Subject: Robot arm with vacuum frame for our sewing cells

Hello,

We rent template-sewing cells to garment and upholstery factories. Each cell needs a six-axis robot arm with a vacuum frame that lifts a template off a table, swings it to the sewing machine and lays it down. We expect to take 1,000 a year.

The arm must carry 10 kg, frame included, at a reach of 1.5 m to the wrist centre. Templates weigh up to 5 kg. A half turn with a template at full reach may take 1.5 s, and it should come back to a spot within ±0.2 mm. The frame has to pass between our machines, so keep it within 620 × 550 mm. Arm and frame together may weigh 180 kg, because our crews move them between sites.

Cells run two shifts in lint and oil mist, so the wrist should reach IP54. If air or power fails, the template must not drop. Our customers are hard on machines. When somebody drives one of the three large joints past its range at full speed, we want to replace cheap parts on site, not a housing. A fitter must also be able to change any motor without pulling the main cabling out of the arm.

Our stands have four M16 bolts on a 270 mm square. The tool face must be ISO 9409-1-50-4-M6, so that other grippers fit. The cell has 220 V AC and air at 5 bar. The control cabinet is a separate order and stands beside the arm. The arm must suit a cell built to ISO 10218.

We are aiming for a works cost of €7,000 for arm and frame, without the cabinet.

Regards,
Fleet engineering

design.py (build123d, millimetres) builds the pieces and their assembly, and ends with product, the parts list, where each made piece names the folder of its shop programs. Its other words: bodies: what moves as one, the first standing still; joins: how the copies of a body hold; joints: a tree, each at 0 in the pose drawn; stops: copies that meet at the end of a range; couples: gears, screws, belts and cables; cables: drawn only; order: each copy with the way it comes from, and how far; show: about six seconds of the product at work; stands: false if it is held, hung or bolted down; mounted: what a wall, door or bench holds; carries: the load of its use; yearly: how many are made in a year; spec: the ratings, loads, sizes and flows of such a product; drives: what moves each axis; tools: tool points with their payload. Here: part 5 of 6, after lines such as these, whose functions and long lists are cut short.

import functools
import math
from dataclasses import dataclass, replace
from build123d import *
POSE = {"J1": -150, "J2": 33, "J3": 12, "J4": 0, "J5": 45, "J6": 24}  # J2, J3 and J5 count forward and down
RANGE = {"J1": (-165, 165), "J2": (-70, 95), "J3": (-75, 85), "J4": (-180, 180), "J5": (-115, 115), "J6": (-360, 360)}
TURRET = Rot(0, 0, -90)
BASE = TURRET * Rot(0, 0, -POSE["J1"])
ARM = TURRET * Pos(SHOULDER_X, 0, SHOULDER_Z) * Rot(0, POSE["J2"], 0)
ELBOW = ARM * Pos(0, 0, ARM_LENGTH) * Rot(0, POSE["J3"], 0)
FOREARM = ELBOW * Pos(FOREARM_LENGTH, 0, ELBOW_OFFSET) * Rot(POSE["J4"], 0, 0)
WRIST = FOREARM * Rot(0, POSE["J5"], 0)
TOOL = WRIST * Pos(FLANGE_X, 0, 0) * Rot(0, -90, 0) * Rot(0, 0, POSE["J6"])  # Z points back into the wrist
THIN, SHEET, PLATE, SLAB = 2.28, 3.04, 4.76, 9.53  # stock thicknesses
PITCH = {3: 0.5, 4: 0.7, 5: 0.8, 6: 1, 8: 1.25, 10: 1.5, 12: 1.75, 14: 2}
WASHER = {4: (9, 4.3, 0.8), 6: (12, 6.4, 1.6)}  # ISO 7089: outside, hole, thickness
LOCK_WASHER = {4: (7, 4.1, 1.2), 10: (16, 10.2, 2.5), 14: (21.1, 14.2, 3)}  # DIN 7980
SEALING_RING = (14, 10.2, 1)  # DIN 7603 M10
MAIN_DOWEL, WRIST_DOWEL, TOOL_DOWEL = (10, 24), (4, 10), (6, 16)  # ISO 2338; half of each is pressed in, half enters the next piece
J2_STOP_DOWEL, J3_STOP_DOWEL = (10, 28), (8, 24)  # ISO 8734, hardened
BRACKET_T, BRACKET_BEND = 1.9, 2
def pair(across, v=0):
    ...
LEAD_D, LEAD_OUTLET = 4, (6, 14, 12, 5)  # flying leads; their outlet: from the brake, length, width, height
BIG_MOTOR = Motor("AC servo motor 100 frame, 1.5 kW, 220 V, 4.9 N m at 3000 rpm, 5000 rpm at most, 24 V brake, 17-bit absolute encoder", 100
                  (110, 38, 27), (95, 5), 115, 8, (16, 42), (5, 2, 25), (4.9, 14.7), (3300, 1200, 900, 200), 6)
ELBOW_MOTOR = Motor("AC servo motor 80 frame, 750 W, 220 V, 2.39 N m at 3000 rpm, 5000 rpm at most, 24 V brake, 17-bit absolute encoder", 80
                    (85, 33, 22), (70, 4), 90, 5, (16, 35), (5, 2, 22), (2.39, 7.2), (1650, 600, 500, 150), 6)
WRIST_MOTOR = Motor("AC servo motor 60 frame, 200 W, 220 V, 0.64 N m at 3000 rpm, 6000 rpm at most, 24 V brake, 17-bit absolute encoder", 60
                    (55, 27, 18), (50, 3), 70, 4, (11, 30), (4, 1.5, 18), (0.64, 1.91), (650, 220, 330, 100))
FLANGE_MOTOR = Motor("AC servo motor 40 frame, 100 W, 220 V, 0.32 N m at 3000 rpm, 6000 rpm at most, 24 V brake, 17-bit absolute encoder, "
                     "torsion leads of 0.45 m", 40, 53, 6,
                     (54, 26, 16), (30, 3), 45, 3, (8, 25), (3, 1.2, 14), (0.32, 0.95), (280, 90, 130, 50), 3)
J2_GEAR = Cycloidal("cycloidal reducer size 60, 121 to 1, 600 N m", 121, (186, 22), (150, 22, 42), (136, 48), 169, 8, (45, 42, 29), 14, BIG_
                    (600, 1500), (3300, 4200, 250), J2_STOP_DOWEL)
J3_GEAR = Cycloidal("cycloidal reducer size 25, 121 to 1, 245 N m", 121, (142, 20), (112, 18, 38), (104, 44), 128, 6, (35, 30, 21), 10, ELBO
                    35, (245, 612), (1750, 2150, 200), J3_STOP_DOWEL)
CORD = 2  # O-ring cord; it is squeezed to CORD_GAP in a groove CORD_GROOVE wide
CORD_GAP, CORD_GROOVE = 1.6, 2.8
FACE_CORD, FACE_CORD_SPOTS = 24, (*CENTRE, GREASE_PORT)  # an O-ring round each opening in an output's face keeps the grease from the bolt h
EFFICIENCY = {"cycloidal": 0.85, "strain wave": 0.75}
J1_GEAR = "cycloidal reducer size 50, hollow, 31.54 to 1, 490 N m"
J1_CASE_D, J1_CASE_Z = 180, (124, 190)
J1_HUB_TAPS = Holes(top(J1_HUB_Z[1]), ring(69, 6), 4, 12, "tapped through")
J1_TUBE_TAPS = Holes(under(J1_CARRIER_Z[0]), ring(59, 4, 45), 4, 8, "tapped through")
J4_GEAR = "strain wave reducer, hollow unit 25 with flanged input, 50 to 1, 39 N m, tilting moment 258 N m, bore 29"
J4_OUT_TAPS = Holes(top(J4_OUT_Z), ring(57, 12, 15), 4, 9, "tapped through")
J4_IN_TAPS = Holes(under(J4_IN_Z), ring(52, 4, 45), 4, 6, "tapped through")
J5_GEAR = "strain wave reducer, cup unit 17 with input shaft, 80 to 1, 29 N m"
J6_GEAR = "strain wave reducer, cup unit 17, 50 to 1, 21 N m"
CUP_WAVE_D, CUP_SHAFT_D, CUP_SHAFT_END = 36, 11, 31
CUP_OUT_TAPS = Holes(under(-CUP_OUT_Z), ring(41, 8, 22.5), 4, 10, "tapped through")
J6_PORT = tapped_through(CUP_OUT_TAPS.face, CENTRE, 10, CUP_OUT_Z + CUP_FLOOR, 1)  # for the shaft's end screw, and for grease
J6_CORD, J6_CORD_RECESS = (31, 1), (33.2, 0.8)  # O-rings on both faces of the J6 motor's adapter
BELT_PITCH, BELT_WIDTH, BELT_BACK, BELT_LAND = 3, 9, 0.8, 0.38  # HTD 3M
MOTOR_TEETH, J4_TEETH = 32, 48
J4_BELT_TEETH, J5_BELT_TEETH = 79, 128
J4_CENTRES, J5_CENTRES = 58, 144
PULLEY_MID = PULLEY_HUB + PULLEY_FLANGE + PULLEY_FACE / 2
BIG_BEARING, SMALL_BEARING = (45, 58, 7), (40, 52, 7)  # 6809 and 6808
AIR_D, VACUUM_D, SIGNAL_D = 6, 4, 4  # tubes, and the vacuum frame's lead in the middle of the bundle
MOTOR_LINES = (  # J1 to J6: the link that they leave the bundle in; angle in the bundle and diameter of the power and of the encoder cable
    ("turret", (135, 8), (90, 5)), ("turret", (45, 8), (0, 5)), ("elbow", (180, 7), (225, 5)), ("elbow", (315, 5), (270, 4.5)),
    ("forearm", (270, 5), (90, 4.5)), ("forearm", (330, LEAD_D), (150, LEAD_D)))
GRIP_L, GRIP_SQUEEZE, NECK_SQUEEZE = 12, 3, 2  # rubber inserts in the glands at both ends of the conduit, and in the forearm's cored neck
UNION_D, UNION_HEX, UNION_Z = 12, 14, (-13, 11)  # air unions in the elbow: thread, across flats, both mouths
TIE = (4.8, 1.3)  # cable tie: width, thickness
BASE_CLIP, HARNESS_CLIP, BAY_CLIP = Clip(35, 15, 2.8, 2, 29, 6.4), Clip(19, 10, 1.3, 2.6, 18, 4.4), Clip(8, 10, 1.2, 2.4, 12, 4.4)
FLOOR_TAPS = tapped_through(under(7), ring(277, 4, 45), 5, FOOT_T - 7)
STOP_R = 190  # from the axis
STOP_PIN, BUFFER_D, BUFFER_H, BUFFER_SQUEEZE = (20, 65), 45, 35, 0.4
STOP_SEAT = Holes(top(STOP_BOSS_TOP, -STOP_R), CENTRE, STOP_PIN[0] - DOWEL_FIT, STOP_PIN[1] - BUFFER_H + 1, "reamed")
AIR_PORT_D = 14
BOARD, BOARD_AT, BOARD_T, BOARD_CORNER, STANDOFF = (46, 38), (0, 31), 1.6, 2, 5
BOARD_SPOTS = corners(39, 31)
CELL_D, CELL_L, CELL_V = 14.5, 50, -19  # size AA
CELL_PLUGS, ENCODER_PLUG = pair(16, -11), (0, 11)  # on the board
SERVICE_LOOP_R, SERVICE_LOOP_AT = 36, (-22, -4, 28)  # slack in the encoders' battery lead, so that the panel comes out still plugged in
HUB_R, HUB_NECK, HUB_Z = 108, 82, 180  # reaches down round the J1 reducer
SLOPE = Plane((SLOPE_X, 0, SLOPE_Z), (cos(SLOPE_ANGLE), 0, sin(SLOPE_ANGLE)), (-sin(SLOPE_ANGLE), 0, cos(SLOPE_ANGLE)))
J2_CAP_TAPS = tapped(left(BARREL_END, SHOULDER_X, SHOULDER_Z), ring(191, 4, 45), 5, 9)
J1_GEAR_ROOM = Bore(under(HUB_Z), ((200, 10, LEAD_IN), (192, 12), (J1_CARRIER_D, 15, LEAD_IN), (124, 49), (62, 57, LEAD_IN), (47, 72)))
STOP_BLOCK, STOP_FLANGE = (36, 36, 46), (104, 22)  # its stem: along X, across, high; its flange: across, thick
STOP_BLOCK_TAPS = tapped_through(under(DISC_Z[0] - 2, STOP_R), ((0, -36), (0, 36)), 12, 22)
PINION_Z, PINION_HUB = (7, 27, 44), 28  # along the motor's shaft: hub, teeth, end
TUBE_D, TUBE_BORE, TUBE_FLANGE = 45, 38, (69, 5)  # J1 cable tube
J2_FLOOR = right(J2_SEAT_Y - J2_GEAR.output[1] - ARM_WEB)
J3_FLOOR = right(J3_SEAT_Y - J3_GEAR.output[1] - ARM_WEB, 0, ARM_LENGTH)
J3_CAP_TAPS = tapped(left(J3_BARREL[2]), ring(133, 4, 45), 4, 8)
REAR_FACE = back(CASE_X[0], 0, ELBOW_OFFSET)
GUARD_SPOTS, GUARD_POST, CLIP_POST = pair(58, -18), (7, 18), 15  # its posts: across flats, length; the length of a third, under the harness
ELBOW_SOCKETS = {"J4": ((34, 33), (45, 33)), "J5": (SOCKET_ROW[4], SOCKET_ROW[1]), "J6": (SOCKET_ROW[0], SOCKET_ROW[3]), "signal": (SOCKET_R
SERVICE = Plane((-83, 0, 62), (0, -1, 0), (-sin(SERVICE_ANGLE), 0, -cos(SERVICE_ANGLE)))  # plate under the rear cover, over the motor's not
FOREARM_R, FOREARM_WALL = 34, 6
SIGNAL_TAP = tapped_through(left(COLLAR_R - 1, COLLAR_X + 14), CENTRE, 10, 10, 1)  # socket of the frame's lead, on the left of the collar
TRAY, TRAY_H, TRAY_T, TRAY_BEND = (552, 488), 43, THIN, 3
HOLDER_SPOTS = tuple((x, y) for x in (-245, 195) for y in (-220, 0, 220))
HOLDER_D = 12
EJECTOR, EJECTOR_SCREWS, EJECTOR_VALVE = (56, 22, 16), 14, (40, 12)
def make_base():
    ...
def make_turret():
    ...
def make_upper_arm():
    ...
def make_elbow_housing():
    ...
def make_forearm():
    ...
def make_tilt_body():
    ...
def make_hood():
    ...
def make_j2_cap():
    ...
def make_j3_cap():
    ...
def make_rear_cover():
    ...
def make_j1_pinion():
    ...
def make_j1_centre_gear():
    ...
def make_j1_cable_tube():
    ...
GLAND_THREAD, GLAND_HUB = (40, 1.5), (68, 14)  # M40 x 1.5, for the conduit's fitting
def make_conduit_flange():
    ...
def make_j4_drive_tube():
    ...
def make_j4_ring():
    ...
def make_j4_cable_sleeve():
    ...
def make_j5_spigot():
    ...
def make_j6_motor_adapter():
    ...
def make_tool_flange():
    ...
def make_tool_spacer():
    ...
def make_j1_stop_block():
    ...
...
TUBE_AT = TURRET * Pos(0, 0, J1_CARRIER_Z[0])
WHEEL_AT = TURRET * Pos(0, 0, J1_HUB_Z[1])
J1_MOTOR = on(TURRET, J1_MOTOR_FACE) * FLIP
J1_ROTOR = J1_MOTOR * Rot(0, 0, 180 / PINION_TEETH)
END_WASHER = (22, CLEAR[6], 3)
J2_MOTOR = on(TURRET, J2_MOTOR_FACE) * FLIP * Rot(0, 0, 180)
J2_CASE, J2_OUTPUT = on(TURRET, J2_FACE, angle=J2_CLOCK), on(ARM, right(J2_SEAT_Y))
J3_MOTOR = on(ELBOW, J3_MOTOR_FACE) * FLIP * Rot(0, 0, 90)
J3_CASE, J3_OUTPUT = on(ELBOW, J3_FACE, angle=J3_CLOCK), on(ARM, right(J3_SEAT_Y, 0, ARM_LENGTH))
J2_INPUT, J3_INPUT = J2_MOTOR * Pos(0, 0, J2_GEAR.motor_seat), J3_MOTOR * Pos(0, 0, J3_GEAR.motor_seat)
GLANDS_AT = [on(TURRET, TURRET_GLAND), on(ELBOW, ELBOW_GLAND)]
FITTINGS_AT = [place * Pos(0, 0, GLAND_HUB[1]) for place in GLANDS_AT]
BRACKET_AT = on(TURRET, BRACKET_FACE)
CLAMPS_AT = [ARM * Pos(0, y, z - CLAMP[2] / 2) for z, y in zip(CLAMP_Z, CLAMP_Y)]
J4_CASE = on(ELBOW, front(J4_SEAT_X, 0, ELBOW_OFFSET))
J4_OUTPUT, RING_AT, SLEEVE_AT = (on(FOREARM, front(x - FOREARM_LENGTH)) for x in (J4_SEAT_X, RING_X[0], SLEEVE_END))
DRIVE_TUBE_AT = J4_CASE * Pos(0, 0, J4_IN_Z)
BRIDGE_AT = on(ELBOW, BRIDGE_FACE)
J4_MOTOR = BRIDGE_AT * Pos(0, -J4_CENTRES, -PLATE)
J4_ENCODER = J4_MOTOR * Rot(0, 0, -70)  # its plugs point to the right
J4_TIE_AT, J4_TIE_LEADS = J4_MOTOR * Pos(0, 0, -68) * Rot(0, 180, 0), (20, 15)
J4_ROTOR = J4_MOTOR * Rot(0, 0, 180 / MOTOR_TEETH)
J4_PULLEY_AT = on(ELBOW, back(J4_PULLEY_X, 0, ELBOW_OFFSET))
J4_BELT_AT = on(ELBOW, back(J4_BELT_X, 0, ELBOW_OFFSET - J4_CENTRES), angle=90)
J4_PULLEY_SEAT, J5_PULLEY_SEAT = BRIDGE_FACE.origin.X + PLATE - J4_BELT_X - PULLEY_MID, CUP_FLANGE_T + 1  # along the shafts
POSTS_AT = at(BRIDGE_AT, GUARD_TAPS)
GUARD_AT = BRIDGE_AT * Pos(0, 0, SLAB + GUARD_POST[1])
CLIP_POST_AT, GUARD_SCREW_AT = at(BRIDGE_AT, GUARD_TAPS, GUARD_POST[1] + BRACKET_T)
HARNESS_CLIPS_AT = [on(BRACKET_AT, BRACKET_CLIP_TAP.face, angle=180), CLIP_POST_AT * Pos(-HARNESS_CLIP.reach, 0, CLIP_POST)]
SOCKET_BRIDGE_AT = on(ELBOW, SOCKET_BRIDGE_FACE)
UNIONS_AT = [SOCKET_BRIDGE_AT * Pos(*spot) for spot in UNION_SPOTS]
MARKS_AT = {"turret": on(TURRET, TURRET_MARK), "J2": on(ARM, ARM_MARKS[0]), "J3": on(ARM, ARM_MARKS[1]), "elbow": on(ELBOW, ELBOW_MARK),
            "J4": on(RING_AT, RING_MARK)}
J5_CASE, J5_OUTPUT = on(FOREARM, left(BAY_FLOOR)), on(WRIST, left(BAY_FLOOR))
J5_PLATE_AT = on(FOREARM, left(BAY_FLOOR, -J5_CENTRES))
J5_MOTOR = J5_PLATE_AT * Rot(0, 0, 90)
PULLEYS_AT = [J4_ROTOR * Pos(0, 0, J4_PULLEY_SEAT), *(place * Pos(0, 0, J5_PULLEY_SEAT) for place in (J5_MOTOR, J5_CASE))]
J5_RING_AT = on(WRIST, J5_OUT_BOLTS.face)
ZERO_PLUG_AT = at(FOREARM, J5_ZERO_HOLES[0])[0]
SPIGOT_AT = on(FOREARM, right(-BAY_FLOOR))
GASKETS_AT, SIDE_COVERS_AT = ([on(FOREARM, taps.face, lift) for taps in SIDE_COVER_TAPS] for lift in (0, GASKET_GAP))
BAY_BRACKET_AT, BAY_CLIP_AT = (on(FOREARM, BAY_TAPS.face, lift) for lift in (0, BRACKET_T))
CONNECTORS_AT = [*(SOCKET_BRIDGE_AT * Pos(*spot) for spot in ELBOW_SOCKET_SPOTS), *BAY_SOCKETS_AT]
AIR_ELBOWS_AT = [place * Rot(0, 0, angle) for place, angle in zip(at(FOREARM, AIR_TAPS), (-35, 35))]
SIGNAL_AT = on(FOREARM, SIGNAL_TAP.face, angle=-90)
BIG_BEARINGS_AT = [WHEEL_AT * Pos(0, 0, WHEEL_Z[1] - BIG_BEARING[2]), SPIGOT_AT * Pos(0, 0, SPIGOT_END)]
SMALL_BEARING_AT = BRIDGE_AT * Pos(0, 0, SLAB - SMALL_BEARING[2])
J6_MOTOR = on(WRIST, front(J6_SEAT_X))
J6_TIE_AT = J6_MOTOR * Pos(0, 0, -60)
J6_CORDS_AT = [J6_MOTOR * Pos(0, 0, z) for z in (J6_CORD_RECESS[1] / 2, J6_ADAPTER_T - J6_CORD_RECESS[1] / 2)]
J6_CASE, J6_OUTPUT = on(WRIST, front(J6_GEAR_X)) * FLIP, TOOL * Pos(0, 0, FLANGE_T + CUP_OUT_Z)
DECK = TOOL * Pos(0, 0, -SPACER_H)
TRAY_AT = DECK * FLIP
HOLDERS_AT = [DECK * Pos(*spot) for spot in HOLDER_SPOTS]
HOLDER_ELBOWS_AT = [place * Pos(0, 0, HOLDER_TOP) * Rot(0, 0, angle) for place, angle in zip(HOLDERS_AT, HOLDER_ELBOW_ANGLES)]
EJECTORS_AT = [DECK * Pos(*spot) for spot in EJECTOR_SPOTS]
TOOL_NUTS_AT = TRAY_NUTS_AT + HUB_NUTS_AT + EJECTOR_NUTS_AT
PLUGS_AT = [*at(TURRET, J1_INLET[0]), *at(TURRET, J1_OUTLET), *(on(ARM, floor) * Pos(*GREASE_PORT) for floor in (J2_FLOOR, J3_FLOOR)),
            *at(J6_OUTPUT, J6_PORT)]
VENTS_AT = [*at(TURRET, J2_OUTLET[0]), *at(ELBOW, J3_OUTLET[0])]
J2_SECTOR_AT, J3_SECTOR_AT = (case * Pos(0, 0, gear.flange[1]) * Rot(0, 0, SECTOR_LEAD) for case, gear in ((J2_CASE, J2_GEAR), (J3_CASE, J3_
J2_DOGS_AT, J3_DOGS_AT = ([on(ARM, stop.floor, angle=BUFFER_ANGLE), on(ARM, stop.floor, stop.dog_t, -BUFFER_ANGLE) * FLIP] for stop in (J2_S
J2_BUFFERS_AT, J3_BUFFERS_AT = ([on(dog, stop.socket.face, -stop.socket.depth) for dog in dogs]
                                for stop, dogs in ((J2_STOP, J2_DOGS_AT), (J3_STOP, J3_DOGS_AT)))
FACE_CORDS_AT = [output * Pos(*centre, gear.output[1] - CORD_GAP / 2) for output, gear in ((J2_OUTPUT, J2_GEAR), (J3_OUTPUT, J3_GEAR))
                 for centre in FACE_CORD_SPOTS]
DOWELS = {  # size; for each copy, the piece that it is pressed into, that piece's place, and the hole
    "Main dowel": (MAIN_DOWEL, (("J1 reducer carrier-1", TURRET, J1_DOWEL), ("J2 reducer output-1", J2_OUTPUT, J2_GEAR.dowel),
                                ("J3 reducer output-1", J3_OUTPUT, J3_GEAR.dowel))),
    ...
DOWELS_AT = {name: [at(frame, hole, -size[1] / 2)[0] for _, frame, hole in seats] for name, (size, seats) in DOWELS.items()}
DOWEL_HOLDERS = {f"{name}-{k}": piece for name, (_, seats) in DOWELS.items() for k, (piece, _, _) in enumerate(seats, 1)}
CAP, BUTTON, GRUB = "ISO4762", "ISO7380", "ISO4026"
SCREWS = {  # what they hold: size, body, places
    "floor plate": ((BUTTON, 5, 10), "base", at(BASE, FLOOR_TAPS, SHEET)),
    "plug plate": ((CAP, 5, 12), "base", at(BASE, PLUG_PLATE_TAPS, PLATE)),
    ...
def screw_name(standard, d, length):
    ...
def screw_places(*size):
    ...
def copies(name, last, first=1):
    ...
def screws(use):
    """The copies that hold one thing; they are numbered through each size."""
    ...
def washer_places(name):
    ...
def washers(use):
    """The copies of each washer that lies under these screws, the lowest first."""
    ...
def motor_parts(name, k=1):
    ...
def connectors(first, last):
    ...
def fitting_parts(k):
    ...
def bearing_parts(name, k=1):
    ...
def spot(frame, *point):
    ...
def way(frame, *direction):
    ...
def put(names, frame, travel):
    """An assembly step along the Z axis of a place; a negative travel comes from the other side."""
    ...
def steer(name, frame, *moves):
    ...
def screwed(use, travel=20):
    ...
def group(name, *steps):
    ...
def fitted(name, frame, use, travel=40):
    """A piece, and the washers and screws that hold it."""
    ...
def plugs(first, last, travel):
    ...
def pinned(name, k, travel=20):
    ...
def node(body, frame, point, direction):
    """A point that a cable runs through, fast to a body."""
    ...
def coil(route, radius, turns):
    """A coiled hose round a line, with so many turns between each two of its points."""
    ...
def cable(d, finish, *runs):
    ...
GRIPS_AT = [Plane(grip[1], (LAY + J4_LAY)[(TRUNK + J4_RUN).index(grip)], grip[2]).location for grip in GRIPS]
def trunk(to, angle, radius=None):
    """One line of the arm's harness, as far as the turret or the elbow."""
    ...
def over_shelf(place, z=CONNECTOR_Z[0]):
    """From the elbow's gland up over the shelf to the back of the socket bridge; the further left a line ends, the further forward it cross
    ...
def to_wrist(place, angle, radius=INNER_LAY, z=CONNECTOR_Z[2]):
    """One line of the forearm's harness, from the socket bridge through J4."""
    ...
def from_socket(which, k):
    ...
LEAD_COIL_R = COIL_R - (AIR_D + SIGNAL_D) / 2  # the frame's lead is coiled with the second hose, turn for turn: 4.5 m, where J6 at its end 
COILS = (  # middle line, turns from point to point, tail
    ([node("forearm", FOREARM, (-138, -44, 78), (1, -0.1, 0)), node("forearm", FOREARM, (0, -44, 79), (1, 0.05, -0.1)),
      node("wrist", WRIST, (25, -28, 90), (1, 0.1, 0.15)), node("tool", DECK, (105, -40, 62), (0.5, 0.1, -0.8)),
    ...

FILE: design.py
def signal_leads():
    """Through arm and forearm to the socket; from there coiled inside the second hose to its ejector, and on to the first"""
    socket = lambda k, x, sense: node("tool", EJECTORS_AT[k], (x, EJECTOR[1] / 2 + EJECTOR_VALVE[1], EJECTOR[2] / 2), (0, sense, 0))
    to_coil = [node("forearm", SIGNAL_AT, SIGNAL_MOUTH, (1, 0, 0)), node("forearm", FOREARM, (-150, 36, 62), (1, 0, 0))]
    across = [node("tool", DECK, point, (-1, 0, 0)) for point in ((30, -80, 6), (-152, -60, 6))]
    return [cable(SIGNAL_D, "grey polyurethane", from_socket(1, -1), trunk("forearm", 0, 0), over_shelf(*ELBOW_SOCKETS["signal"])),
            cable(SIGNAL_D, "grey polyurethane", to_wrist(*ELBOW_SOCKETS["signal"], 0, 0), [node("forearm", SIGNAL_AT, (0, 0, -SIGNAL_STUB), (0, 0, 1))]),
            cable(SIGNAL_D, "#f8502c plastic", to_coil, coil(COILS[1][0], LEAD_COIL_R, COILS[1][1])[2:-3],
                  [node("tool", DECK, (76, -78, 16), (0, -1, -1)), socket(1, 15, -1)]),
            cable(SIGNAL_D, "black plastic", [socket(1, -15, 1), *across, socket(0, 15, -1)])]


def base_wiring():
    """Leads of the two cells, the battery's pair to the encoder socket, and the earth wires of plug plate and base."""
    here = functools.partial(node, "base", PANEL_INSIDE)
    plug = lambda u, v, sense: node("base", BOARD_SEAT, (u, v, STANDOFF + BOARD_T), (0, 0, sense))
    leads = []
    for (u, _), (x, y) in zip(pair(CELL_D), CELL_PLUGS):
        leads.append(cable(1.1, "red PVC", [here((u, CELL_V + CELL_L / 2, CELL_D / 2), (0, 1, 0)), here((u, BOARD_AT[1] + y - 7, 17), (0, 0.6, 1)),
                                            plug(x - 1, y, -1)]))
        leads.append(cable(1.1, "black PVC",
                           [here((u, CELL_V - CELL_L / 2, CELL_D / 2), (0, -1, 0)), here((u, CELL_V - CELL_L / 2 - 5, 13), (0, 0, 1)),
                            here((u, CELL_V - 15, 19), (0, 1, 0)), here((u, BOARD_AT[1] + y - 9, 19), (0, 1, 0)), plug(x + 1, y, -1)]))
    for u, colour in ((-1, "red PVC"), (1, "black PVC")):
        loop = [node("base", PANEL_INSIDE * Pos(*SERVICE_LOOP_AT) * Rot(0, 0, angle), (0, SERVICE_LOOP_R - u, 0), (-1, 0, 0)) for angle in (30, 90, 135, 180)]
        leads.append(cable(1.4, colour, [plug(ENCODER_PLUG[0] + u, ENCODER_PLUG[1], 1), *loop,
                                         node("base", SOCKETS_AT[1], (35, 4 * u, -12), (0, 0, 1))]))
    for terminal, by, v in zip(EARTHS_AT,
                               (node("base", PLUG_PLATE_AT, (28, -14, -26), (-0.5, 1, -0.5)), node("base", BASE, (-156, -8, 104), (-1, -0.2, 0))),
                               (-8, 0)):
        leads.append(cable(3, "yellow PVC", [node("base", terminal, (0, 18.3, 2.5), (0, 1, 0)), by,
                                             node("base", SOCKETS_AT[0], (35, v, -12), (0, 0, 1))]))
    return leads


if __name__ == "__main__":
    assembly = Compound(children=[
        BASE * make_base(),  # Base-1
        on(BASE, FLOOR_TAPS.face) * make_floor_plate(),  # Floor plate-1
        BASE_CLIP_AT * make_clip(BASE_CLIP),  # Base clip-1
        CLIP_NUT_AT * make_lock_nut(6),  # Lock nut M6-1
        PLUG_PLATE_AT * make_plug_plate(),  # Plug plate-1
        *[p * make_heavy_socket() for p in SOCKETS_AT],  # Harness socket
        *[p * make_air_bulkhead() for p in BULKHEADS_AT],  # Air bulkhead
        *[p * Pos(0, 0, -PLATE) * FLIP * make_nut(AIR_PORT_D, 21, 7) for p in BULKHEADS_AT],  # Bulkhead nut
        *[p * make_ring_terminal() for p in EARTHS_AT],  # Earth terminal
        PANEL_AT * make_battery_panel(),  # Battery panel-1
        *[BOARD_SEAT * Pos(*s) * make_sleeve(6, 3.2, STANDOFF) for s in BOARD_SPOTS],  # Board spacer
        BOARD_SEAT * Pos(0, 0, STANDOFF) * make_battery_board(),  # Battery board-1
        *[p * make_cell() for p in CELLS_AT],  # Cell
        PANEL_INSIDE * Pos(0, CELL_V) * make_cell_clamp(),  # Cell clamp-1
        *[p * make_cell_pad() for p in CELL_PADS_AT],  # Cell pad
        on(BASE, STOP_SEAT.face, BUFFER_H - STOP_PIN[1]) * make_dowel(*STOP_PIN),  # J1 stop pin-1
        on(BASE, STOP_SEAT.face) * make_sleeve(BUFFER_D, STOP_PIN[0] - BUFFER_SQUEEZE, BUFFER_H),  # J1 buffer-1
        BASE * make_j1_case(),  # J1 reducer case-1
        TURRET * make_j1_carrier(),  # J1 reducer carrier-1
        TURRET * make_j1_input_hub(),  # J1 reducer input-1
        TUBE_AT * make_j1_cable_tube(),  # J1 cable tube-1
        TURRET * Pos(0, 0, TUBE_CORD_Z) * make_o_ring(TUBE_D),  # O-ring 45-1
        WHEEL_AT * make_j1_centre_gear(),  # J1 centre gear-1
        *[p * make_bearing_ring(BIG_BEARING, True) for p in BIG_BEARINGS_AT],  # Bearing 6809 outer ring
        *[p * make_bearing_balls(BIG_BEARING) for p in BIG_BEARINGS_AT],  # Bearing 6809 balls
        *[p * make_bearing_ring(BIG_BEARING, False) for p in BIG_BEARINGS_AT],  # Bearing 6809 inner ring
        TURRET * make_turret(),  # Turret-1
        TURRET * Pos(0, 0, HUB_Z) * make_shaft_seal(J1_CASE_D, *J1_GEAR_ROOM.steps[0][:2]),  # J1 main seal-1
        on(TURRET, J1_GEAR_ROOM.face, -J1_GEAR_ROOM.steps[4][1]) * make_shaft_seal(TUBE_D, J1_GEAR_ROOM.steps[4][0], 8),  # J1 tube seal-1
        *[p * make_motor_stator(BIG_MOTOR) for p in (J1_MOTOR, J2_MOTOR)],  # Main motor stator
        *[p * make_motor_brake(BIG_MOTOR) for p in (J1_MOTOR, J2_MOTOR)],  # Main motor brake
        *[p * make_motor_encoder(BIG_MOTOR) for p in (J1_MOTOR, J2_MOTOR)],  # Main motor encoder
        *[p * make_motor_rotor(BIG_MOTOR) for p in (J1_ROTOR, J2_MOTOR)],  # Main motor rotor
        *[p * Pos(0, 0, CORD_GROOVE / 2) * make_o_ring(BIG_MOTOR.pilot[0]) for p in (J1_MOTOR, J2_MOTOR)],  # O-ring 95
        J1_ROTOR * make_j1_pinion(),  # J1 pinion-1
        J1_ROTOR * Pos(0, 0, PINION_Z[2]) * make_sleeve(*END_WASHER),  # Shaft end washer-1
        on(TURRET, STOP_BLOCK_TAPS.face) * make_j1_stop_block(),  # J1 stop block-1
        on(TURRET, SLOPE) * make_hood(),  # Hood-1
        on(TURRET, J2_CAP_TAPS.face) * make_j2_cap(),  # J2 cap-1
        *[p * make_conduit_flange() for p in GLANDS_AT],  # Conduit flange
        *[p * make_straight_fitting() for p in FITTINGS_AT],  # Straight conduit fitting
        *[p * Rot(0, 0, 135) * make_gland_nut() for p in FITTINGS_AT],  # Gland nut
        *[p * make_grip(GRIP_D + GRIP_SQUEEZE, "elbow", "forearm") for p in GRIPS_AT[:2]],  # Harness grip
        BRACKET_AT * make_clip_bracket(),  # Clip bracket-1
        *[p * make_clip(HARNESS_CLIP) for p in HARNESS_CLIPS_AT],  # Harness clip
        *[p * make_taper_plug() for p in VENTS_AT],  # Vent plug
        *[p * make_sleeve(*SEALING_RING) for p in PLUGS_AT],  # Sealing ring
        *[p * Pos(0, 0, SEALING_RING[2]) * make_screw_plug() for p in PLUGS_AT],  # Grease plug
        *[p * make_zero_mark() for p in MARKS_AT.values()],  # Zero mark
        J2_CASE * make_cycloidal_case(J2_GEAR),  # J2 reducer case-1
        J2_OUTPUT * make_cycloidal_output(J2_GEAR),  # J2 reducer output-1
        J2_INPUT * make_cycloidal_input(J2_GEAR),  # J2 reducer input-1
        J2_CASE * Pos(0, 0, PILOT_CORD_Z) * make_o_ring(J2_GEAR.body[0] - 2 * CORD),  # O-ring 146-1
        *[p * make_o_ring(FACE_CORD) for p in FACE_CORDS_AT],  # O-ring 24
        J2_SECTOR_AT * make_j2_stop_sector(),  # J2 stop sector-1
        *[p * make_dowel(*J2_STOP_DOWEL) for p in DOWELS_AT["J2 stop dowel"]],  # J2 stop dowel
        *[p * make_j2_stop_dog() for p in J2_DOGS_AT],  # J2 stop dog
        *[p * make_j2_stop_buffer() for p in J2_BUFFERS_AT],  # J2 stop buffer
        ARM * make_upper_arm(),  # Upper arm-1
        *[on(ARM, J2_FLOOR, angle=a) * make_j2_bolt_plate() for a in (0, 180)],  # J2 bolt plate
        *[on(ARM, J3_FLOOR, angle=a) * make_j3_bolt_plate() for a in (0, 180)],  # J3 bolt plate
        *[p * make_conduit_clamp() for p in CLAMPS_AT],  # Conduit clamp
        J3_CASE * make_cycloidal_case(J3_GEAR),  # J3 reducer case-1
        J3_OUTPUT * make_cycloidal_output(J3_GEAR),  # J3 reducer output-1
        J3_INPUT * make_cycloidal_input(J3_GEAR),  # J3 reducer input-1
        J3_CASE * Pos(0, 0, PILOT_CORD_Z) * make_o_ring(J3_GEAR.body[0] - 2 * CORD),  # O-ring 108-1
        J3_SECTOR_AT * make_j3_stop_sector(),  # J3 stop sector-1
        *[p * make_dowel(*J3_STOP_DOWEL) for p in DOWELS_AT["J3 stop dowel"]],  # J3 stop dowel
        *[p * make_j3_stop_dog() for p in J3_DOGS_AT],  # J3 stop dog
        *[p * make_j3_stop_buffer() for p in J3_BUFFERS_AT],  # J3 stop buffer
        ELBOW * make_elbow_housing(),  # Elbow housing-1
        J3_MOTOR * make_motor_stator(ELBOW_MOTOR),  # J3 motor stator-1
        J3_MOTOR * make_motor_brake(ELBOW_MOTOR),  # J3 motor brake-1
        J3_MOTOR * make_motor_encoder(ELBOW_MOTOR),  # J3 motor encoder-1
        J3_MOTOR * make_motor_rotor(ELBOW_MOTOR),  # J3 motor rotor-1
        J3_MOTOR * Pos(0, 0, CORD_GROOVE / 2) * make_o_ring(ELBOW_MOTOR.pilot[0]),  # O-ring 70-1
        on(ELBOW, J3_CAP_TAPS.face) * make_j3_cap(),  # J3 cap-1
        on(ELBOW, REAR_FACE) * make_rear_cover(),  # Rear cover-1
        on(ELBOW, SERVICE) * make_service_plate(),  # Service plate-1
        J4_CASE * make_j4_gear_housing(),  # J4 reducer case-1
        J4_OUTPUT * make_j4_gear_output(),  # J4 reducer output-1
        J4_CASE * make_j4_gear_input(),  # J4 reducer input-1
        DRIVE_TUBE_AT * make_j4_drive_tube(),  # J4 drive tube-1
        BRIDGE_AT * make_j4_bearing_plate(),  # J4 bearing plate-1
        SMALL_BEARING_AT * make_bearing_ring(SMALL_BEARING, True),  # Bearing 6808 outer ring-1
        SMALL_BEARING_AT * make_bearing_balls(SMALL_BEARING),  # Bearing 6808 balls-1
        SMALL_BEARING_AT * make_bearing_ring(SMALL_BEARING, False),  # Bearing 6808 inner ring-1
        J4_MOTOR * make_j4_motor_plate(),  # J4 motor plate-1
        *[p * make_motor_stator(WRIST_MOTOR) for p in (J4_MOTOR, J5_MOTOR)],  # Wrist motor stator
        *[p * make_motor_brake(WRIST_MOTOR) for p in (J4_MOTOR, J5_MOTOR)],  # Wrist motor brake
        *[p * make_motor_encoder(WRIST_MOTOR) for p in (J4_ENCODER, J5_MOTOR)],  # Wrist motor encoder
        *[p * make_motor_rotor(WRIST_MOTOR) for p in (J4_ROTOR, J5_MOTOR)],  # Wrist motor rotor
        *[p * make_small_pulley(True) for p in PULLEYS_AT[:2]],  # Small pulley
        J4_PULLEY_AT * make_j4_pulley(),  # J4 pulley-1
        J4_BELT_AT * make_belt(MOTOR_TEETH, J4_TEETH, J4_CENTRES, J4_BELT_TEETH),  # J4 belt-1
        *[p * make_post(GUARD_POST[1]) for p in POSTS_AT],  # Guard post
        CLIP_POST_AT * make_post(CLIP_POST),  # Clip post-1
        GUARD_AT * make_j4_belt_guard(),  # J4 belt guard-1
        GUARD_AT * make_grommet(),  # Grommet-1
        J4_TIE_AT * make_motor_tie(WRIST_MOTOR, J4_TIE_LEADS, MOTOR_LINES[3][1][1]),  # J4 lead tie-1
        SOCKET_BRIDGE_AT * make_socket_bridge(),  # Socket bridge-1
        *[p * make_lead_socket() for p in CONNECTORS_AT],  # Lead socket
        *[p * make_lead_plug() for p in CONNECTORS_AT],  # Lead plug
        *[p * make_air_union() for p in UNIONS_AT],  # Air union
        *[p * Pos(0, 0, -BRACKET_T) * FLIP * make_nut(UNION_D, UNION_HEX, 3) for p in UNIONS_AT],  # Union nut
        RING_AT * make_j4_ring(),  # J4 ring-1
        SLEEVE_AT * make_j4_cable_sleeve(),  # J4 cable sleeve-1
        FOREARM * make_forearm(),  # Forearm-1
        GRIPS_AT[2] * make_grip(2 * (FOREARM_R - FOREARM_WALL) + NECK_SQUEEZE, "forearm"),  # Forearm grip-1
        SIGNAL_AT * make_signal_socket(),  # Signal socket-1
        J5_PLATE_AT * make_j5_motor_plate(),  # J5 motor plate-1
        PULLEYS_AT[2] * make_small_pulley(False),  # J5 pulley-1
        J5_PLATE_AT * Pos(0, 0, J5_PULLEY_SEAT + PULLEY_MID) * make_belt(MOTOR_TEETH, MOTOR_TEETH, J5_CENTRES, J5_BELT_TEETH),  # J5 belt-1
        J5_CASE * make_cup_housing(),  # J5 reducer case-1
        J5_OUTPUT * make_cup_output(),  # J5 reducer output-1
        J5_CASE * make_wave_generator(True),  # J5 reducer input-1
        SPIGOT_AT * make_j5_spigot(),  # J5 spigot-1
        ZERO_PLUG_AT * make_zero_plug(),  # Zero plug-1
        BAY_BRACKET_AT * make_bay_bracket(),  # Bay bracket-1
        BAY_CLIP_AT * make_clip(BAY_CLIP),  # Bay clip-1
        *[p * make_side_gasket() for p in GASKETS_AT],  # Side gasket
        *[p * make_side_cover() for p in SIDE_COVERS_AT],  # Side cover
        *[p * make_push_elbow(AIR_PORT_D, AIR_STUB, AIR_D) for p in AIR_ELBOWS_AT],  # Air elbow
        WRIST * make_tilt_body(),  # Tilt body-1
        J5_RING_AT * make_j5_bolt_ring(),  # J5 bolt ring-1
        J6_MOTOR * make_j6_motor_adapter(),  # J6 motor adapter-1
        *[p * make_o_ring(*J6_CORD) for p in J6_CORDS_AT],  # O-ring 31

        J6_MOTOR * make_motor_stator(FLANGE_MOTOR),  # J6 motor stator-1
        J6_MOTOR * make_motor_brake(FLANGE_MOTOR),  # J6 motor brake-1
        J6_MOTOR * make_motor_encoder(FLANGE_MOTOR),  # J6 motor encoder-1
        J6_TIE_AT * make_motor_tie(FLANGE_MOTOR, (-LEAD_D / 2, LEAD_D / 2), LEAD_D),  # J6 lead tie-1
        J6_MOTOR * make_motor_rotor(FLANGE_MOTOR),  # J6 motor rotor-1
        J6_CASE * make_cup_housing(),  # J6 reducer case-1
        J6_OUTPUT * make_cup_output(J6_PORT),  # J6 reducer output-1
        J6_CASE * make_wave_generator(False),  # J6 reducer input-1
        TOOL * make_tool_flange(),  # Tool flange-1
        TOOL * make_tool_spacer(),  # Tool spacer-1
        TRAY_AT * make_tray(),  # Tray-1
        TRAY_AT * Pos(0, 0, TRAY_T) * make_hub_plate(),  # Hub plate-1
        *[p * make_lock_nut(4) for p in TOOL_NUTS_AT],  # Lock nut M4
        *[p * make_cup_holder() for p in HOLDERS_AT],  # Cup holder
        *[p * make_nut(HOLDER_D, 18, 6) for p in HOLDERS_AT],  # Holder nut
        *[p * Pos(0, 0, CUP_SEAT) * make_suction_cup() for p in HOLDERS_AT],  # Suction cup
        *[p * make_push_elbow(5, VACUUM_STUB, VACUUM_D) for p in HOLDER_ELBOWS_AT],  # Vacuum elbow
        *[p * make_ejector() for p in EJECTORS_AT],  # Ejector
        *[p * make_dowel(*MAIN_DOWEL) for p in DOWELS_AT["Main dowel"]],  # Main dowel
        *[p * make_dowel(*WRIST_DOWEL) for p in DOWELS_AT["Wrist dowel"]],  # Wrist dowel
        *[p * make_dowel(*TOOL_DOWEL) for p in DOWELS_AT["Tool dowel"]],  # Tool dowel
        *[p * make_sleeve(*WASHER[4]) for p in washer_places("Washer M4")],  # Washer M4
        *[p * make_sleeve(*WASHER[6]) for p in washer_places("Washer M6")],  # Washer M6
        *[p * make_sleeve(*LOCK_WASHER[4]) for p in washer_places("Lock washer M4")],  # Lock washer M4
        *[p * make_sleeve(*LOCK_WASHER[10]) for p in washer_places("Lock washer M10")],  # Lock washer M10
        *[p * make_sleeve(*LOCK_WASHER[14]) for p in washer_places("Lock washer M14")],  # Lock washer M14
        *[p * make_screw(CAP, 3, 10) for p in screw_places(CAP, 3, 10)],  # Cap screw M3x10
        *[p * make_screw(CAP, 3, 12) for p in screw_places(CAP, 3, 12)],  # Cap screw M3x12
        *[p * make_screw(CAP, 4, 6) for p in screw_places(CAP, 4, 6)],  # Cap screw M4x6
        *[p * make_screw(CAP, 4, 8) for p in screw_places(CAP, 4, 8)],  # Cap screw M4x8
        *[p * make_screw(CAP, 4, 10) for p in screw_places(CAP, 4, 10)],  # Cap screw M4x10
        *[p * make_screw(CAP, 4, 12) for p in screw_places(CAP, 4, 12)],  # Cap screw M4x12
        *[p * make_screw(CAP, 4, 16) for p in screw_places(CAP, 4, 16)],  # Cap screw M4x16
        *[p * make_screw(CAP, 4, 20) for p in screw_places(CAP, 4, 20)],  # Cap screw M4x20
        *[p * make_screw(CAP, 4, 25) for p in screw_places(CAP, 4, 25)],  # Cap screw M4x25
        *[p * make_screw(CAP, 4, 35) for p in screw_places(CAP, 4, 35)],  # Cap screw M4x35
        *[p * make_screw(CAP, 5, 10) for p in screw_places(CAP, 5, 10)],  # Cap screw M5x10
        *[p * make_screw(CAP, 5, 12) for p in screw_places(CAP, 5, 12)],  # Cap screw M5x12
        *[p * make_screw(CAP, 5, 16) for p in screw_places(CAP, 5, 16)],  # Cap screw M5x16
        *[p * make_screw(CAP, 5, 20) for p in screw_places(CAP, 5, 20)],  # Cap screw M5x20
        *[p * make_screw(CAP, 6, 16) for p in screw_places(CAP, 6, 16)],  # Cap screw M6x16
        *[p * make_screw(CAP, 6, 20) for p in screw_places(CAP, 6, 20)],  # Cap screw M6x20
        *[p * make_screw(CAP, 6, 35) for p in screw_places(CAP, 6, 35)],  # Cap screw M6x35
        *[p * make_screw(CAP, 6, 40) for p in screw_places(CAP, 6, 40)],  # Cap screw M6x40
        *[p * make_screw(CAP, 6, 45) for p in screw_places(CAP, 6, 45)],  # Cap screw M6x45
        *[p * make_screw(CAP, 8, 20) for p in screw_places(CAP, 8, 20)],  # Cap screw M8x20
        *[p * make_screw(CAP, 8, 25) for p in screw_places(CAP, 8, 25)],  # Cap screw M8x25
        *[p * make_screw(CAP, 8, 40) for p in screw_places(CAP, 8, 40)],  # Cap screw M8x40
        *[p * make_screw(CAP, 8, 50) for p in screw_places(CAP, 8, 50)],  # Cap screw M8x50
        *[p * make_screw(CAP, 8, 80) for p in screw_places(CAP, 8, 80)],  # Cap screw M8x80
        *[p * make_screw(CAP, 10, 16) for p in screw_places(CAP, 10, 16)],  # Cap screw M10x16
        *[p * make_screw(CAP, 10, 40) for p in screw_places(CAP, 10, 40)],  # Cap screw M10x40
        *[p * make_screw(CAP, 10, 50) for p in screw_places(CAP, 10, 50)],  # Cap screw M10x50
        *[p * make_screw(CAP, 12, 30) for p in screw_places(CAP, 12, 30)],  # Cap screw M12x30
        *[p * make_screw(CAP, 14, 55) for p in screw_places(CAP, 14, 55)],  # Cap screw M14x55
        *[p * make_screw(BUTTON, 3, 5) for p in screw_places(BUTTON, 3, 5)],  # Button screw M3x5
        *[p * make_screw(BUTTON, 3, 6) for p in screw_places(BUTTON, 3, 6)],  # Button screw M3x6
        *[p * make_screw(BUTTON, 3, 8) for p in screw_places(BUTTON, 3, 8)],  # Button screw M3x8
        *[p * make_screw(BUTTON, 3, 10) for p in screw_places(BUTTON, 3, 10)],  # Button screw M3x10
        *[p * make_screw(BUTTON, 3, 16) for p in screw_places(BUTTON, 3, 16)],  # Button screw M3x16
        *[p * make_screw(BUTTON, 4, 8) for p in screw_places(BUTTON, 4, 8)],  # Button screw M4x8
        *[p * make_screw(BUTTON, 4, 10) for p in screw_places(BUTTON, 4, 10)],  # Button screw M4x10
        *[p * make_screw(BUTTON, 4, 12) for p in screw_places(BUTTON, 4, 12)],  # Button screw M4x12
        *[p * make_screw(BUTTON, 5, 10) for p in screw_places(BUTTON, 5, 10)],  # Button screw M5x10
        *[p * make_screw(BUTTON, 6, 12) for p in screw_places(BUTTON, 6, 12)],  # Button screw M6x12
        *[p * make_screw(BUTTON, 6, 25) for p in screw_places(BUTTON, 6, 25)],  # Button screw M6x25
        *[p * make_screw(BUTTON, 6, 30) for p in screw_places(BUTTON, 6, 30)],  # Button screw M6x30
        *[p * make_screw(GRUB, 4, 5) for p in screw_places(GRUB, 4, 5)],  # Set screw M4x5
    ])


# ================================================================ product
RED, BLACK = "#d8201a paint", "black paint"
MILD, ALLOY, CAST_ALLOY, GEAR_STEEL = "mild steel S235", "aluminium 6061-T6", "aluminium A356", "case-hardening steel 16MnCr5"
MADE = {  # material, finish
    "Base": ("ductile iron", BLACK), "Turret": ("ductile iron", RED), "Upper arm": (CAST_ALLOY, RED), "Elbow housing": (CAST_ALLOY, RED),
    "Forearm": (CAST_ALLOY, RED), "Tilt body": (CAST_ALLOY, RED),
    **dict.fromkeys(("Hood", "J2 cap", "J3 cap", "Rear cover"), ("ABS", "black plastic")),
    **dict.fromkeys(("J1 pinion", "J1 centre gear"), (GEAR_STEEL, "steel")),
    **dict.fromkeys(("J1 cable tube", "J5 spigot"), ("steel C45", "steel")),
    **dict.fromkeys(("Tool flange", "J1 stop block"), ("steel C45", "blackened steel")),
    **dict.fromkeys(("Conduit flange", "J4 ring", "Tool spacer"), (ALLOY, "#161616 anodised")),
    **dict.fromkeys(("J4 drive tube", "J4 cable sleeve", "J6 motor adapter", "J4 bearing plate", "Conduit clamp", "Hub plate", "Zero mark"),
                    (ALLOY, "aluminium")),
    **dict.fromkeys(("Floor plate", "Plug plate", "Battery panel"), (MILD, BLACK)),
    **dict.fromkeys(("J2 bolt plate", "J3 bolt plate", "J2 stop sector", "J2 stop dog", "J3 stop sector", "J3 stop dog"),
                    ("steel C45", "blackened steel")),
    **dict.fromkeys(("J4 motor plate", "J5 motor plate"), (MILD, "zinc steel")),
    "Cell clamp": ("steel DC01", "zinc steel"), "Service plate": ("aluminium 5052-H32", BLACK), "Side cover": ("aluminium 5052-H32", BLACK),
    "Tray": ("aluminium 5052-H32", "#f2d010 paint"),
    "Battery board": ("FR4", "green"), "Side gasket": ("rubber", "black rubber"),
    **dict.fromkeys(("J4 belt guard", "Clip bracket"), ("steel DC01", "zinc steel")), "J5 bolt ring": ("steel C45", "blackened steel"),
    **dict.fromkeys(("J2 stop buffer", "J3 stop buffer"), (MILD, "zinc steel")),  # precision tube EN 10305-1 E235+N
    **dict.fromkeys(("Socket bridge", "Bay bracket"), ("steel DC01", "zinc steel")),
}


def bought(name, material, finish, grams, *threads):
    return {"bought": name, "material": material, "finish": finish, "grams": grams, **({"threads": list(threads)} if threads else {})}


def male(d, pitch, z0, z1):
    return {"male": True, "d": d, "pitch": pitch, "from": [0, 0, z0], "to": [0, 0, z1]}


def motor_pieces(name, motor):
    stator, rotor, brake, encoder = motor.grams
    return {f"{name} motor stator": bought(motor.name, "aluminium", BLACK, stator),
            f"{name} motor rotor": bought(motor.name, "steel", "steel", rotor, *(motor.end_tap.threads() if motor.end_screw else ())),
            f"{name} motor brake": bought(motor.name, "steel", BLACK, brake),
            f"{name} motor encoder": bought(motor.name, "PA6", "black plastic", encoder)}


def reducer_pieces(joint, name, grams, taps, input_taps=None, port=None):
    threads = ((), taps.threads() + (port.threads() if port else []), input_taps.threads() if input_taps else ())
    return {f"{joint} reducer {part}": bought(name, "steel", "steel", g, *t)
            for part, g, t in zip(("case", "carrier" if joint == "J1" else "output", "input"), grams, threads)}


def bearing_pieces(name, size, grams):
    return {f"Bearing {name} {part}": bought("thin section ball bearing {}-2RS C3, {} x {} x {}".format(name, *size), "steel", "steel", g)
            for part, g in zip(("outer ring", "balls", "inner ring"), grams)}


def pulley_name(teeth, bore):
    return f"timing pulley HTD 3M, {teeth} teeth, for a belt of {BELT_WIDTH} mm, {bore}"


BOUGHT = {
    **motor_pieces("Main", BIG_MOTOR), **motor_pieces("J3", ELBOW_MOTOR), **motor_pieces("Wrist", WRIST_MOTOR), **motor_pieces("J6", FLANGE_MOTOR),
    **reducer_pieces("J1", J1_GEAR, (5600, 8300, 700), J1_TUBE_TAPS, J1_HUB_TAPS),
    **reducer_pieces("J2", J2_GEAR.name, J2_GEAR.grams, J2_GEAR.taps), **reducer_pieces("J3", J3_GEAR.name, J3_GEAR.grams, J3_GEAR.taps),
    **reducer_pieces("J4", J4_GEAR, (1050, 520, 380), J4_OUT_TAPS, J4_IN_TAPS),
    **reducer_pieces("J5", J5_GEAR, (380, 220, 90), CUP_OUT_TAPS), **reducer_pieces("J6", J6_GEAR, (380, 220, 70), CUP_OUT_TAPS, port=J6_PORT),
    **bearing_pieces("6809", BIG_BEARING, (18, 7, 15)), **bearing_pieces("6808", SMALL_BEARING, (15, 6, 13)),
    "Small pulley": bought(pulley_name(MOTOR_TEETH, f"two flanges, bore {CUP_SHAFT_D} with keyway"), "aluminium", "aluminium", 28,
                           *PULLEY_SET_TAP.threads()),
    "J5 pulley": bought(pulley_name(MOTOR_TEETH, f"no flanges, bore {CUP_SHAFT_D} with keyway"), "aluminium", "aluminium", 23,
                        *PULLEY_SET_TAP.threads()),
    "J4 pulley": bought(pulley_name(J4_TEETH, "no flanges, bored and drilled to order"), "aluminium", "aluminium", 18),
    "J4 belt": bought(f"timing belt HTD {BELT_PITCH * J4_BELT_TEETH}-3M-{BELT_WIDTH}", "rubber", "black rubber", 5),
    "J5 belt": bought(f"timing belt HTD {BELT_PITCH * J5_BELT_TEETH}-3M-{BELT_WIDTH}", "rubber", "black rubber", 9),
    "J1 main seal": bought("rotary shaft seal 180 x 200 x 10, NBR", "rubber NBR", "black rubber", 70),
    "J1 tube seal": bought("rotary shaft seal 45 x 62 x 8, NBR", "rubber NBR", "black rubber", 16),
    **{f"O-ring {d}": {"bought": f"ORING {d}x{CORD}"} for d in (FACE_CORD, 45, 70, 95, 108, 146)}, "O-ring 31": {"bought": "ORING {}x{}".format(*J6_CORD)},
    "Grease plug": bought("screw plug DIN 908 M10 x 1", "steel", "zinc steel", 7, male(10, 1, 0, -8)),
    "Vent plug": bought("taper screw plug DIN 906 M10 x 1", "steel", "zinc steel", 3.9, male(10, 1, 0, -8)),
    "Shaft end washer": bought("shaft end washer DIN 7349 for M6, 22 x 3", "steel", "blackened steel", 8),
    "Sealing ring": bought("flat sealing ring DIN 7603 10 x 14 x 1, copper, for M10", "copper", "copper", 0.6),
    **{f"Lock washer M{d}": bought(f"spring lock washer DIN 7980 for M{d} cap screws, {hole} x {out} x {thick}", "spring steel", "zinc steel", grams)
       for (d, (out, hole, thick)), grams in zip(LOCK_WASHER.items(), (0.2, 2.3, 4.5))},  # drawn flat, as they lie when tightened
    "J1 stop pin": {"bought": "ISO2338 {}x{}".format(*STOP_PIN)},
    "J1 buffer": bought(f"polyurethane spring tube, 95 Shore A, {BUFFER_D} x {STOP_PIN[0]}, cut to {BUFFER_H}", "TPU", "black rubber", 54),
    # The clips squeeze a wrap of foam tape round their lines, which isn't drawn
    "Base clip": bought("P-clip DIN 3016 35 x 15, rubber-lined steel, M6", "steel", "zinc steel", 24),
    "Harness clip": bought("nylon P-clip 19 mm, 10 wide, M4, black", "PA6", "black plastic", 1.7),
    "Bay clip": bought("nylon P-clip 8 mm, 10 wide, M4, black", "PA6", "black plastic", 0.7),
    # The inserts are slit to each hole
    "Harness grip": bought(FITTING, "rubber NBR", "black rubber", 19),
    "Forearm grip": bought("multi-hole cable insert for M63, NBR, holes to order", "rubber NBR", "black rubber", 36),
    "Grommet": bought("rubber grommet for a 25 mm hole, bore 19, panel 2", "rubber NBR", "black rubber", 2.6),
    "Zero plug": bought("push-in rubber plug with head, for a 4 mm hole", "rubber NBR", "black rubber", 0.2),
    **{name: bought(f"hexagon spacer M4 x {length}, male and female, steel", "steel", "zinc steel", grams, male(4, PITCH[4], 0, -POST_STUD),
                    *post_tap(length).threads()) for name, length, grams in (("Guard post", GUARD_POST[1], 6), ("Clip post", CLIP_POST, 5))},
    **dict.fromkeys(("Lead socket", "Lead plug"), bought("wire-to-wire connector, 3 mm pitch, 8 poles, coded, latching, snap-in panel socket, 600 V 5 A",
                                                         "PA6", "white plastic", 1.8)),
    **{f"{joint} lead tie": bought(f"cable tie round a {motor.frame} frame motor and its leads, nylon, {TIE[0]} wide", "PA6", "black plastic", grams)
       for joint, motor, grams in (("J4", WRIST_MOTOR, 1.7), ("J6", FLANGE_MOTOR, 1.2))},
    "Air union": bought("miniature push-in bulkhead union for 6 mm tube, M12 x 1", "brass", "nickel", 14, male(UNION_D, 1, 0, UNION_Z[0])),
    "Union nut": bought("panel nut M12 x 1, 14 across flats, 3 high", "brass", "nickel", 1.5, {**male(UNION_D, 1, 0, 3), "male": False}),
    "Signal socket": bought("panel socket M8, 6 poles, 30 V 1.5 A, thread M10 x 1, with angled plug", "brass", "black plastic", 12,
                            male(SIGNAL_TAP.d, SIGNAL_TAP.pitch, 0, -SIGNAL_STUB)),
    "Board spacer": bought("spacer sleeve 3.2 x 6 x 5, nylon", "PA6", "white plastic", 0.1),
    "Cell": bought("lithium cell ER14505, 3.6 V, 2.6 Ah, with two leads and plug", "steel", "purple plastic", 18),
    "Cell pad": bought("self-adhesive foam pad 9 x 9 x 3", "foam", "black rubber", 0.1),
    "Earth terminal": bought("crimp ring terminal DIN 46234 4-2.5, for M4 and 2.5 mm2", "copper", "tin", 0.8),
    "Harness socket": bought("heavy-duty connector size 16B, bulkhead housing with coded 40-pole insert and earth, 500 V 16 A", "aluminium",
                             "grey paint", 260),
    "Air bulkhead": bought("push-in bulkhead union for 6 mm tube, M14 x 1", "brass", "nickel", 22, male(AIR_PORT_D, 1, 0, -16)),
    "Bulkhead nut": {"bought": "ISO4035 M14x1"}, "Holder nut": {"bought": "ISO4035 M12x1"}, "Lock nut M4": {"bought": "ISO10511 M4"},
    "Lock nut M6": {"bought": "ISO7040 M6"}, **{f"Washer M{d}": {"bought": f"ISO7089 M{d}"} for d in WASHER},
    **{name: {"bought": "ISO2338 {}x{}".format(*size)} for name, (size, _) in DOWELS.items() if "stop" not in name},
    **{f"{joint} stop dowel": bought("hardened dowel pin ISO 8734 {} m6 x {}".format(*gear.pin), "steel", "steel", grams)
       for joint, gear, grams in (("J2", J2_GEAR, 17), ("J3", J3_GEAR, 9.3))},
    "Straight conduit fitting": bought(FITTING, "PA6", "black plastic", 17,
                                       male(*GLAND_THREAD, 0, -12), male(*NUT_THREAD[:2], FITTING_HEX[1], NUT_THREAD[2])),
    "Gland nut": bought(FITTING, "PA6", "black plastic", 22, {**male(*NUT_THREAD[:2], FITTING_HEX[1] + 1, NUT_THREAD[2] + 2), "male": False}),
    "Air elbow": bought("push-in bulkhead swivel elbow for 6 mm tube at both ends, M14 x 1", "brass", "white plastic", 24,
                        male(AIR_PORT_D, 1, 0, -AIR_STUB)),
    "Vacuum elbow": bought("push-in swivel elbow M5 for 4 mm tube", "brass", "white plastic", 6, male(5, PITCH[5], 0, -VACUUM_STUB)),
    # The stem gives 10 mm on its spring, which levels the six cups; it is drawn as one with its bush
    "Cup holder": bought("sprung suction cup holder M12 x 1, port M5", "brass", "nickel", 85, male(HOLDER_D, 1, 12, -TRAY_T),
                         {**male(5, PITCH[5], HOLDER_TOP, HOLDER_TOP - 8), "male": False}),
    "Suction cup": bought("flat suction cup size 40, 46 over the lip, silicone", "silicone", "light grey rubber", 9),
    "Ejector": bought("compact vacuum ejector with silencer, non-return valve, 24 V release valve and vacuum switch, nozzle 1.0, 5 bar, 85% vacuum",
                      "aluminium", "light grey plastic", 95),
    **{screw_name(*size): {"bought": "{} M{}x{}".format(*size), "finish": "zinc steel"} for size, _, _ in SCREWS.values()},
}

BODIES = {
    "base": ["Base-1"],
    "turret": ["Turret-1", "J1 reducer carrier-1", "J1 cable tube-1", "O-ring 45-1", "Bearing 6809 inner ring-1", "J1 main seal-1", "J1 tube seal-1",
               *motor_parts("Main")[:3], *motor_parts("Main", 2)[:3], *copies("O-ring 95", 2), "Clip bracket-1", "Harness clip-1",
               "J1 stop block-1", "Hood-1", "J2 cap-1", "Conduit flange-1", *fitting_parts(1), *copies("Grease plug", 2),
               *copies("Sealing ring", 2), "Vent plug-1", "Zero mark-1", "J2 reducer case-1", "O-ring 146-1", "J2 stop sector-1"],
    "J1 centre gear": ["J1 centre gear-1", "J1 reducer input-1", *bearing_parts("6809")[:2]],
    "J1 rotor": ["Main motor rotor-1", "J1 pinion-1", "Shaft end washer-1"],
    "upper arm": ["Upper arm-1", "J2 reducer output-1", "J3 reducer output-1", *copies("O-ring 24", 4), *copies("J2 stop dog", 2),
                  *copies("J3 stop dog", 2),
                  *copies("J2 stop buffer", 2), *copies("J3 stop buffer", 2), *copies("J2 bolt plate", 2), *copies("J3 bolt plate", 2),
                  *copies("Conduit clamp", 2), *copies("Sealing ring", 4, 3), *copies("Grease plug", 4, 3), *copies("Zero mark", 3, 2)],
    "J2 rotor": ["Main motor rotor-2", "J2 reducer input-1"],
    "elbow": ["Elbow housing-1", "J3 reducer case-1", "O-ring 108-1", "J3 stop sector-1", *fitting_parts(2), *motor_parts("J3")[:3],
              "O-ring 70-1", "Vent plug-2", "J3 cap-1", "Rear cover-1", "Service plate-1", "Zero mark-4", "Conduit flange-2",
              "J4 reducer case-1", "J4 bearing plate-1", *bearing_parts("6808")[:2], "J4 motor plate-1",
              *motor_parts("Wrist")[:3], "J4 belt-1", *copies("Guard post", 2), "J4 belt guard-1", "Grommet-1", "Clip post-1", "Harness clip-2",
              "J4 lead tie-1", "Socket bridge-1", *connectors(1, 7), *copies("Air union", 2), *copies("Union nut", 2)],
    "J3 rotor": ["J3 motor rotor-1", "J3 reducer input-1"],
    "forearm": ["Forearm-1", "J4 reducer output-1", "J4 ring-1", "Zero mark-5", "J4 cable sleeve-1", "Forearm grip-1", "Signal socket-1",
                "J5 motor plate-1", *motor_parts("Wrist", 2)[:3], "J5 belt-1", "J5 reducer case-1", "J5 spigot-1", "Bearing 6809 inner ring-2",
                "Bay bracket-1", *connectors(8, 9), "Bay clip-1", *copies("Side gasket", 2), *copies("Side cover", 2), *copies("Air elbow", 2),
                "Zero plug-1"],
    "J4 input": ["J4 drive tube-1", "J4 reducer input-1", "J4 pulley-1", "Bearing 6808 inner ring-1"],
    "J4 rotor": ["Wrist motor rotor-1", "Small pulley-1"],
    "wrist": ["Tilt body-1", "J5 reducer output-1", "J5 bolt ring-1", *bearing_parts("6809", 2)[:2], "J6 motor adapter-1", *copies("O-ring 31", 2),
              *motor_parts("J6")[:3], "J6 lead tie-1", "J6 reducer case-1"],
    "J5 input": ["J5 reducer input-1", "J5 pulley-1"],
    "J5 rotor": ["Wrist motor rotor-2", "Small pulley-2"],
    "tool": ["Tool flange-1", "J6 reducer output-1", "Sealing ring-5", "Grease plug-5", "Tool spacer-1", "Tray-1", "Hub plate-1",
             *copies("Lock nut M4", len(TOOL_NUTS_AT)), *copies("Ejector", 2),
             *(copy for name in ("Cup holder", "Holder nut", "Suction cup", "Vacuum elbow") for copy in copies(name, len(HOLDER_SPOTS)))],
    "J6 rotor": ["J6 motor rotor-1", "J6 reducer input-1"],
}
for use, (_, body, _) in SCREWS.items():
    BODIES[body] += sum(washers(use), screws(use))
for members in BODIES.values():
    members += [dowel for dowel, piece in DOWEL_HOLDERS.items() if piece in members]


def hinge(name, parent, body, frame, *axis):
    span = {"range": [end - POSE[name] for end in RANGE[name]]} if name in RANGE else {}
    return {"name": name, "type": "hinge", "on": parent, "moves": body, "at": spot(frame, 0, 0, 0), "axis": way(frame, *axis), **span}


def drive(joint, parts, motor, ratio, kind, speed, limit):
    """Torque at the joint: what the motor gives through its gearing, and no more than the reducer is rated for."""
    rated, peak = (min(round(torque * ratio * EFFICIENCY[kind]), most) for torque, most in zip(motor.torque, limit))
    return {"joint": joint, "by": [parts[0], parts[3]], "rated": rated, "peak": peak, "speed": speed, "brake": True}


def unit(follower, joint, ratio, output="output"):
    return {"follows": follower, "drive": joint, "ratio": ratio, "between": [f"{joint} reducer input-1", f"{joint} reducer {output}-1"], "unit": True}


def hard_stops(joint, overtravel, other, *buffers):
    """buffers: the one that is met at the low end of the range, and the one at the high end."""
    return [{"joint": joint, "at": round(end + side * overtravel - POSE[joint], 1), "between": [other, buffer]}
            for end, side, buffer in zip(RANGE[joint], (-1, 1), buffers)]


J1_OVERTRAVEL = 180 - math.degrees(math.asin((STOP_BLOCK[1] + BUFFER_D) / 2 / STOP_R)) - RANGE["J1"][1]


def reducer_parts(joint):
    return [f"{joint} reducer {part}-1" for part in ("case", "carrier" if joint == "J1" else "output", "input")]


# Sealant goes round the bolt holes between J1 carrier and turret, in the wrist's joints (forearm's root, J5's reducer and spigot, J6's adapter)
# and on the air fittings' threads; it isn't drawn
# The J2 and J3 input gears are screwed to their motors and go in and come out with them; here they come with their reducers
# With its motor slid inward, a belt goes round the motor's pulley and slides sideways onto the other
ORDER = [
    group("J1 reducer", reducer_parts("J1"), put("O-ring 45-1", TURRET, -40), *fitted("J1 cable tube-1", TURRET, "J1 tube", -160),
          *fitted("J1 centre gear-1", TURRET, "J1 centre gear", 80), put(bearing_parts("6809"), TURRET, 60), pinned("Main dowel", 1)),
    group("J1 motor", motor_parts("Main"), put("O-ring 95-1", J1_MOTOR, 60), put("J1 pinion-1", J1_MOTOR, 50),
          *fitted("Shaft end washer-1", J1_MOTOR, "J1 pinion")),
    group("J2 reducer", reducer_parts("J2"), put("O-ring 146-1", J2_CASE, -40), put(copies("O-ring 24", 2), J2_CASE, 20), pinned("Main dowel", 2),
          put(copies("J2 stop dowel", 2), J2_CASE, 50)),
    group("J2 motor", motor_parts("Main", 2), put("O-ring 95-2", J2_MOTOR, 60)),
    group("turret", "Turret-1", put("J1 tube seal-1", TURRET, -80), put("J1 main seal-1", TURRET, -30),
          *fitted("J1 stop block-1", TURRET, "stop block", -40), screwed("transport holes"),
          *plugs(1, 2, 260), put("Vent plug-1", VENTS_AT[0], 15), *fitted("Zero mark-1", MARKS_AT["turret"], "turret mark")),
    group("clip bracket", "Clip bracket-1", *fitted("Harness clip-1", HARNESS_CLIPS_AT[0], "turret clip")),
    group("plug plate", "Plug plate-1", *fitted(copies("Harness socket", 2), PLUG_PLATE_AT, "sockets"),
          put(copies("Air bulkhead", 2), PLUG_PLATE_AT, 40), put(copies("Bulkhead nut", 2), PLUG_PLATE_AT, -30),
          *fitted("Earth terminal-1", EARTHS_AT[0], "plate's earth")),
    group("floor plate", "Floor plate-1", *fitted("Base clip-1", BASE, "base clip"), put("Lock nut M6-1", BASE, 50)),
    group("cell clamp", "Cell clamp-1", *(put(name, place, 10) for name, place in zip(copies("Cell pad", 4), CELL_PADS_AT))),
    group("battery panel", "Battery panel-1", put(copies("Board spacer", 4), PANEL_INSIDE, 20), *fitted("Battery board-1", PANEL_INSIDE, "board"),
          put("Cell-1", PANEL_INSIDE, 30), put("Cell-2", PANEL_INSIDE, 30), *fitted("@cell clamp", PANEL_INSIDE, "cell clamp")),
    group("base", "Base-1", *fitted("Earth terminal-2", BASE, "base's earth", -130), put("J1 stop pin-1", BASE, 80), put("J1 buffer-1", BASE, 80),
          put("@J1 reducer", BASE, 130), screwed("J1 case", 70), put("@turret", BASE, 100), screwed("J1 carrier", 140),
          *fitted("@plug plate", PLUG_PLATE_AT, "plug plate"), *fitted("@battery panel", PANEL_AT, "battery panel"),
          *fitted("@floor plate", BASE, "floor plate", -60)),
    *(group(f"{joint} dog {k}", f"{joint} stop dog-{k}", put(f"{joint} stop buffer-{k}", place, 10))
      for joint, places in (("J2", J2_BUFFERS_AT), ("J3", J3_BUFFERS_AT)) for k, place in enumerate(places, 1)),
    group("upper arm", "Upper arm-1", put("@J2 dog 1", J2_DOGS_AT[0], 60), *fitted("@J2 dog 2", J2_DOGS_AT[0], "J2 dog", 60),
          put("@J3 dog 1", J3_DOGS_AT[0], 60), *fitted("@J3 dog 2", J3_DOGS_AT[0], "J3 dog", 60),
          steer("Conduit clamp-1", ARM, (0, 14, 0), (0, 0, -70), (0, -120, 0)), steer("Conduit clamp-2", ARM, (0, 16, 0), (0, 0, 56), (0, -110, 0)),
          screwed("conduit clamps"),
          *fitted("Zero mark-2", MARKS_AT["J2"], "J2 mark"), *fitted("Zero mark-3", MARKS_AT["J3"], "J3 mark")),
    group("J3 reducer", reducer_parts("J3"), put("O-ring 108-1", J3_CASE, -40), put(copies("O-ring 24", 4, 3), J3_CASE, 20), pinned("Main dowel", 3),
          put(copies("J3 stop dowel", 2), J3_CASE, 50)),
    group("J3 motor", motor_parts("J3"), put("O-ring 70-1", J3_MOTOR, 50)),
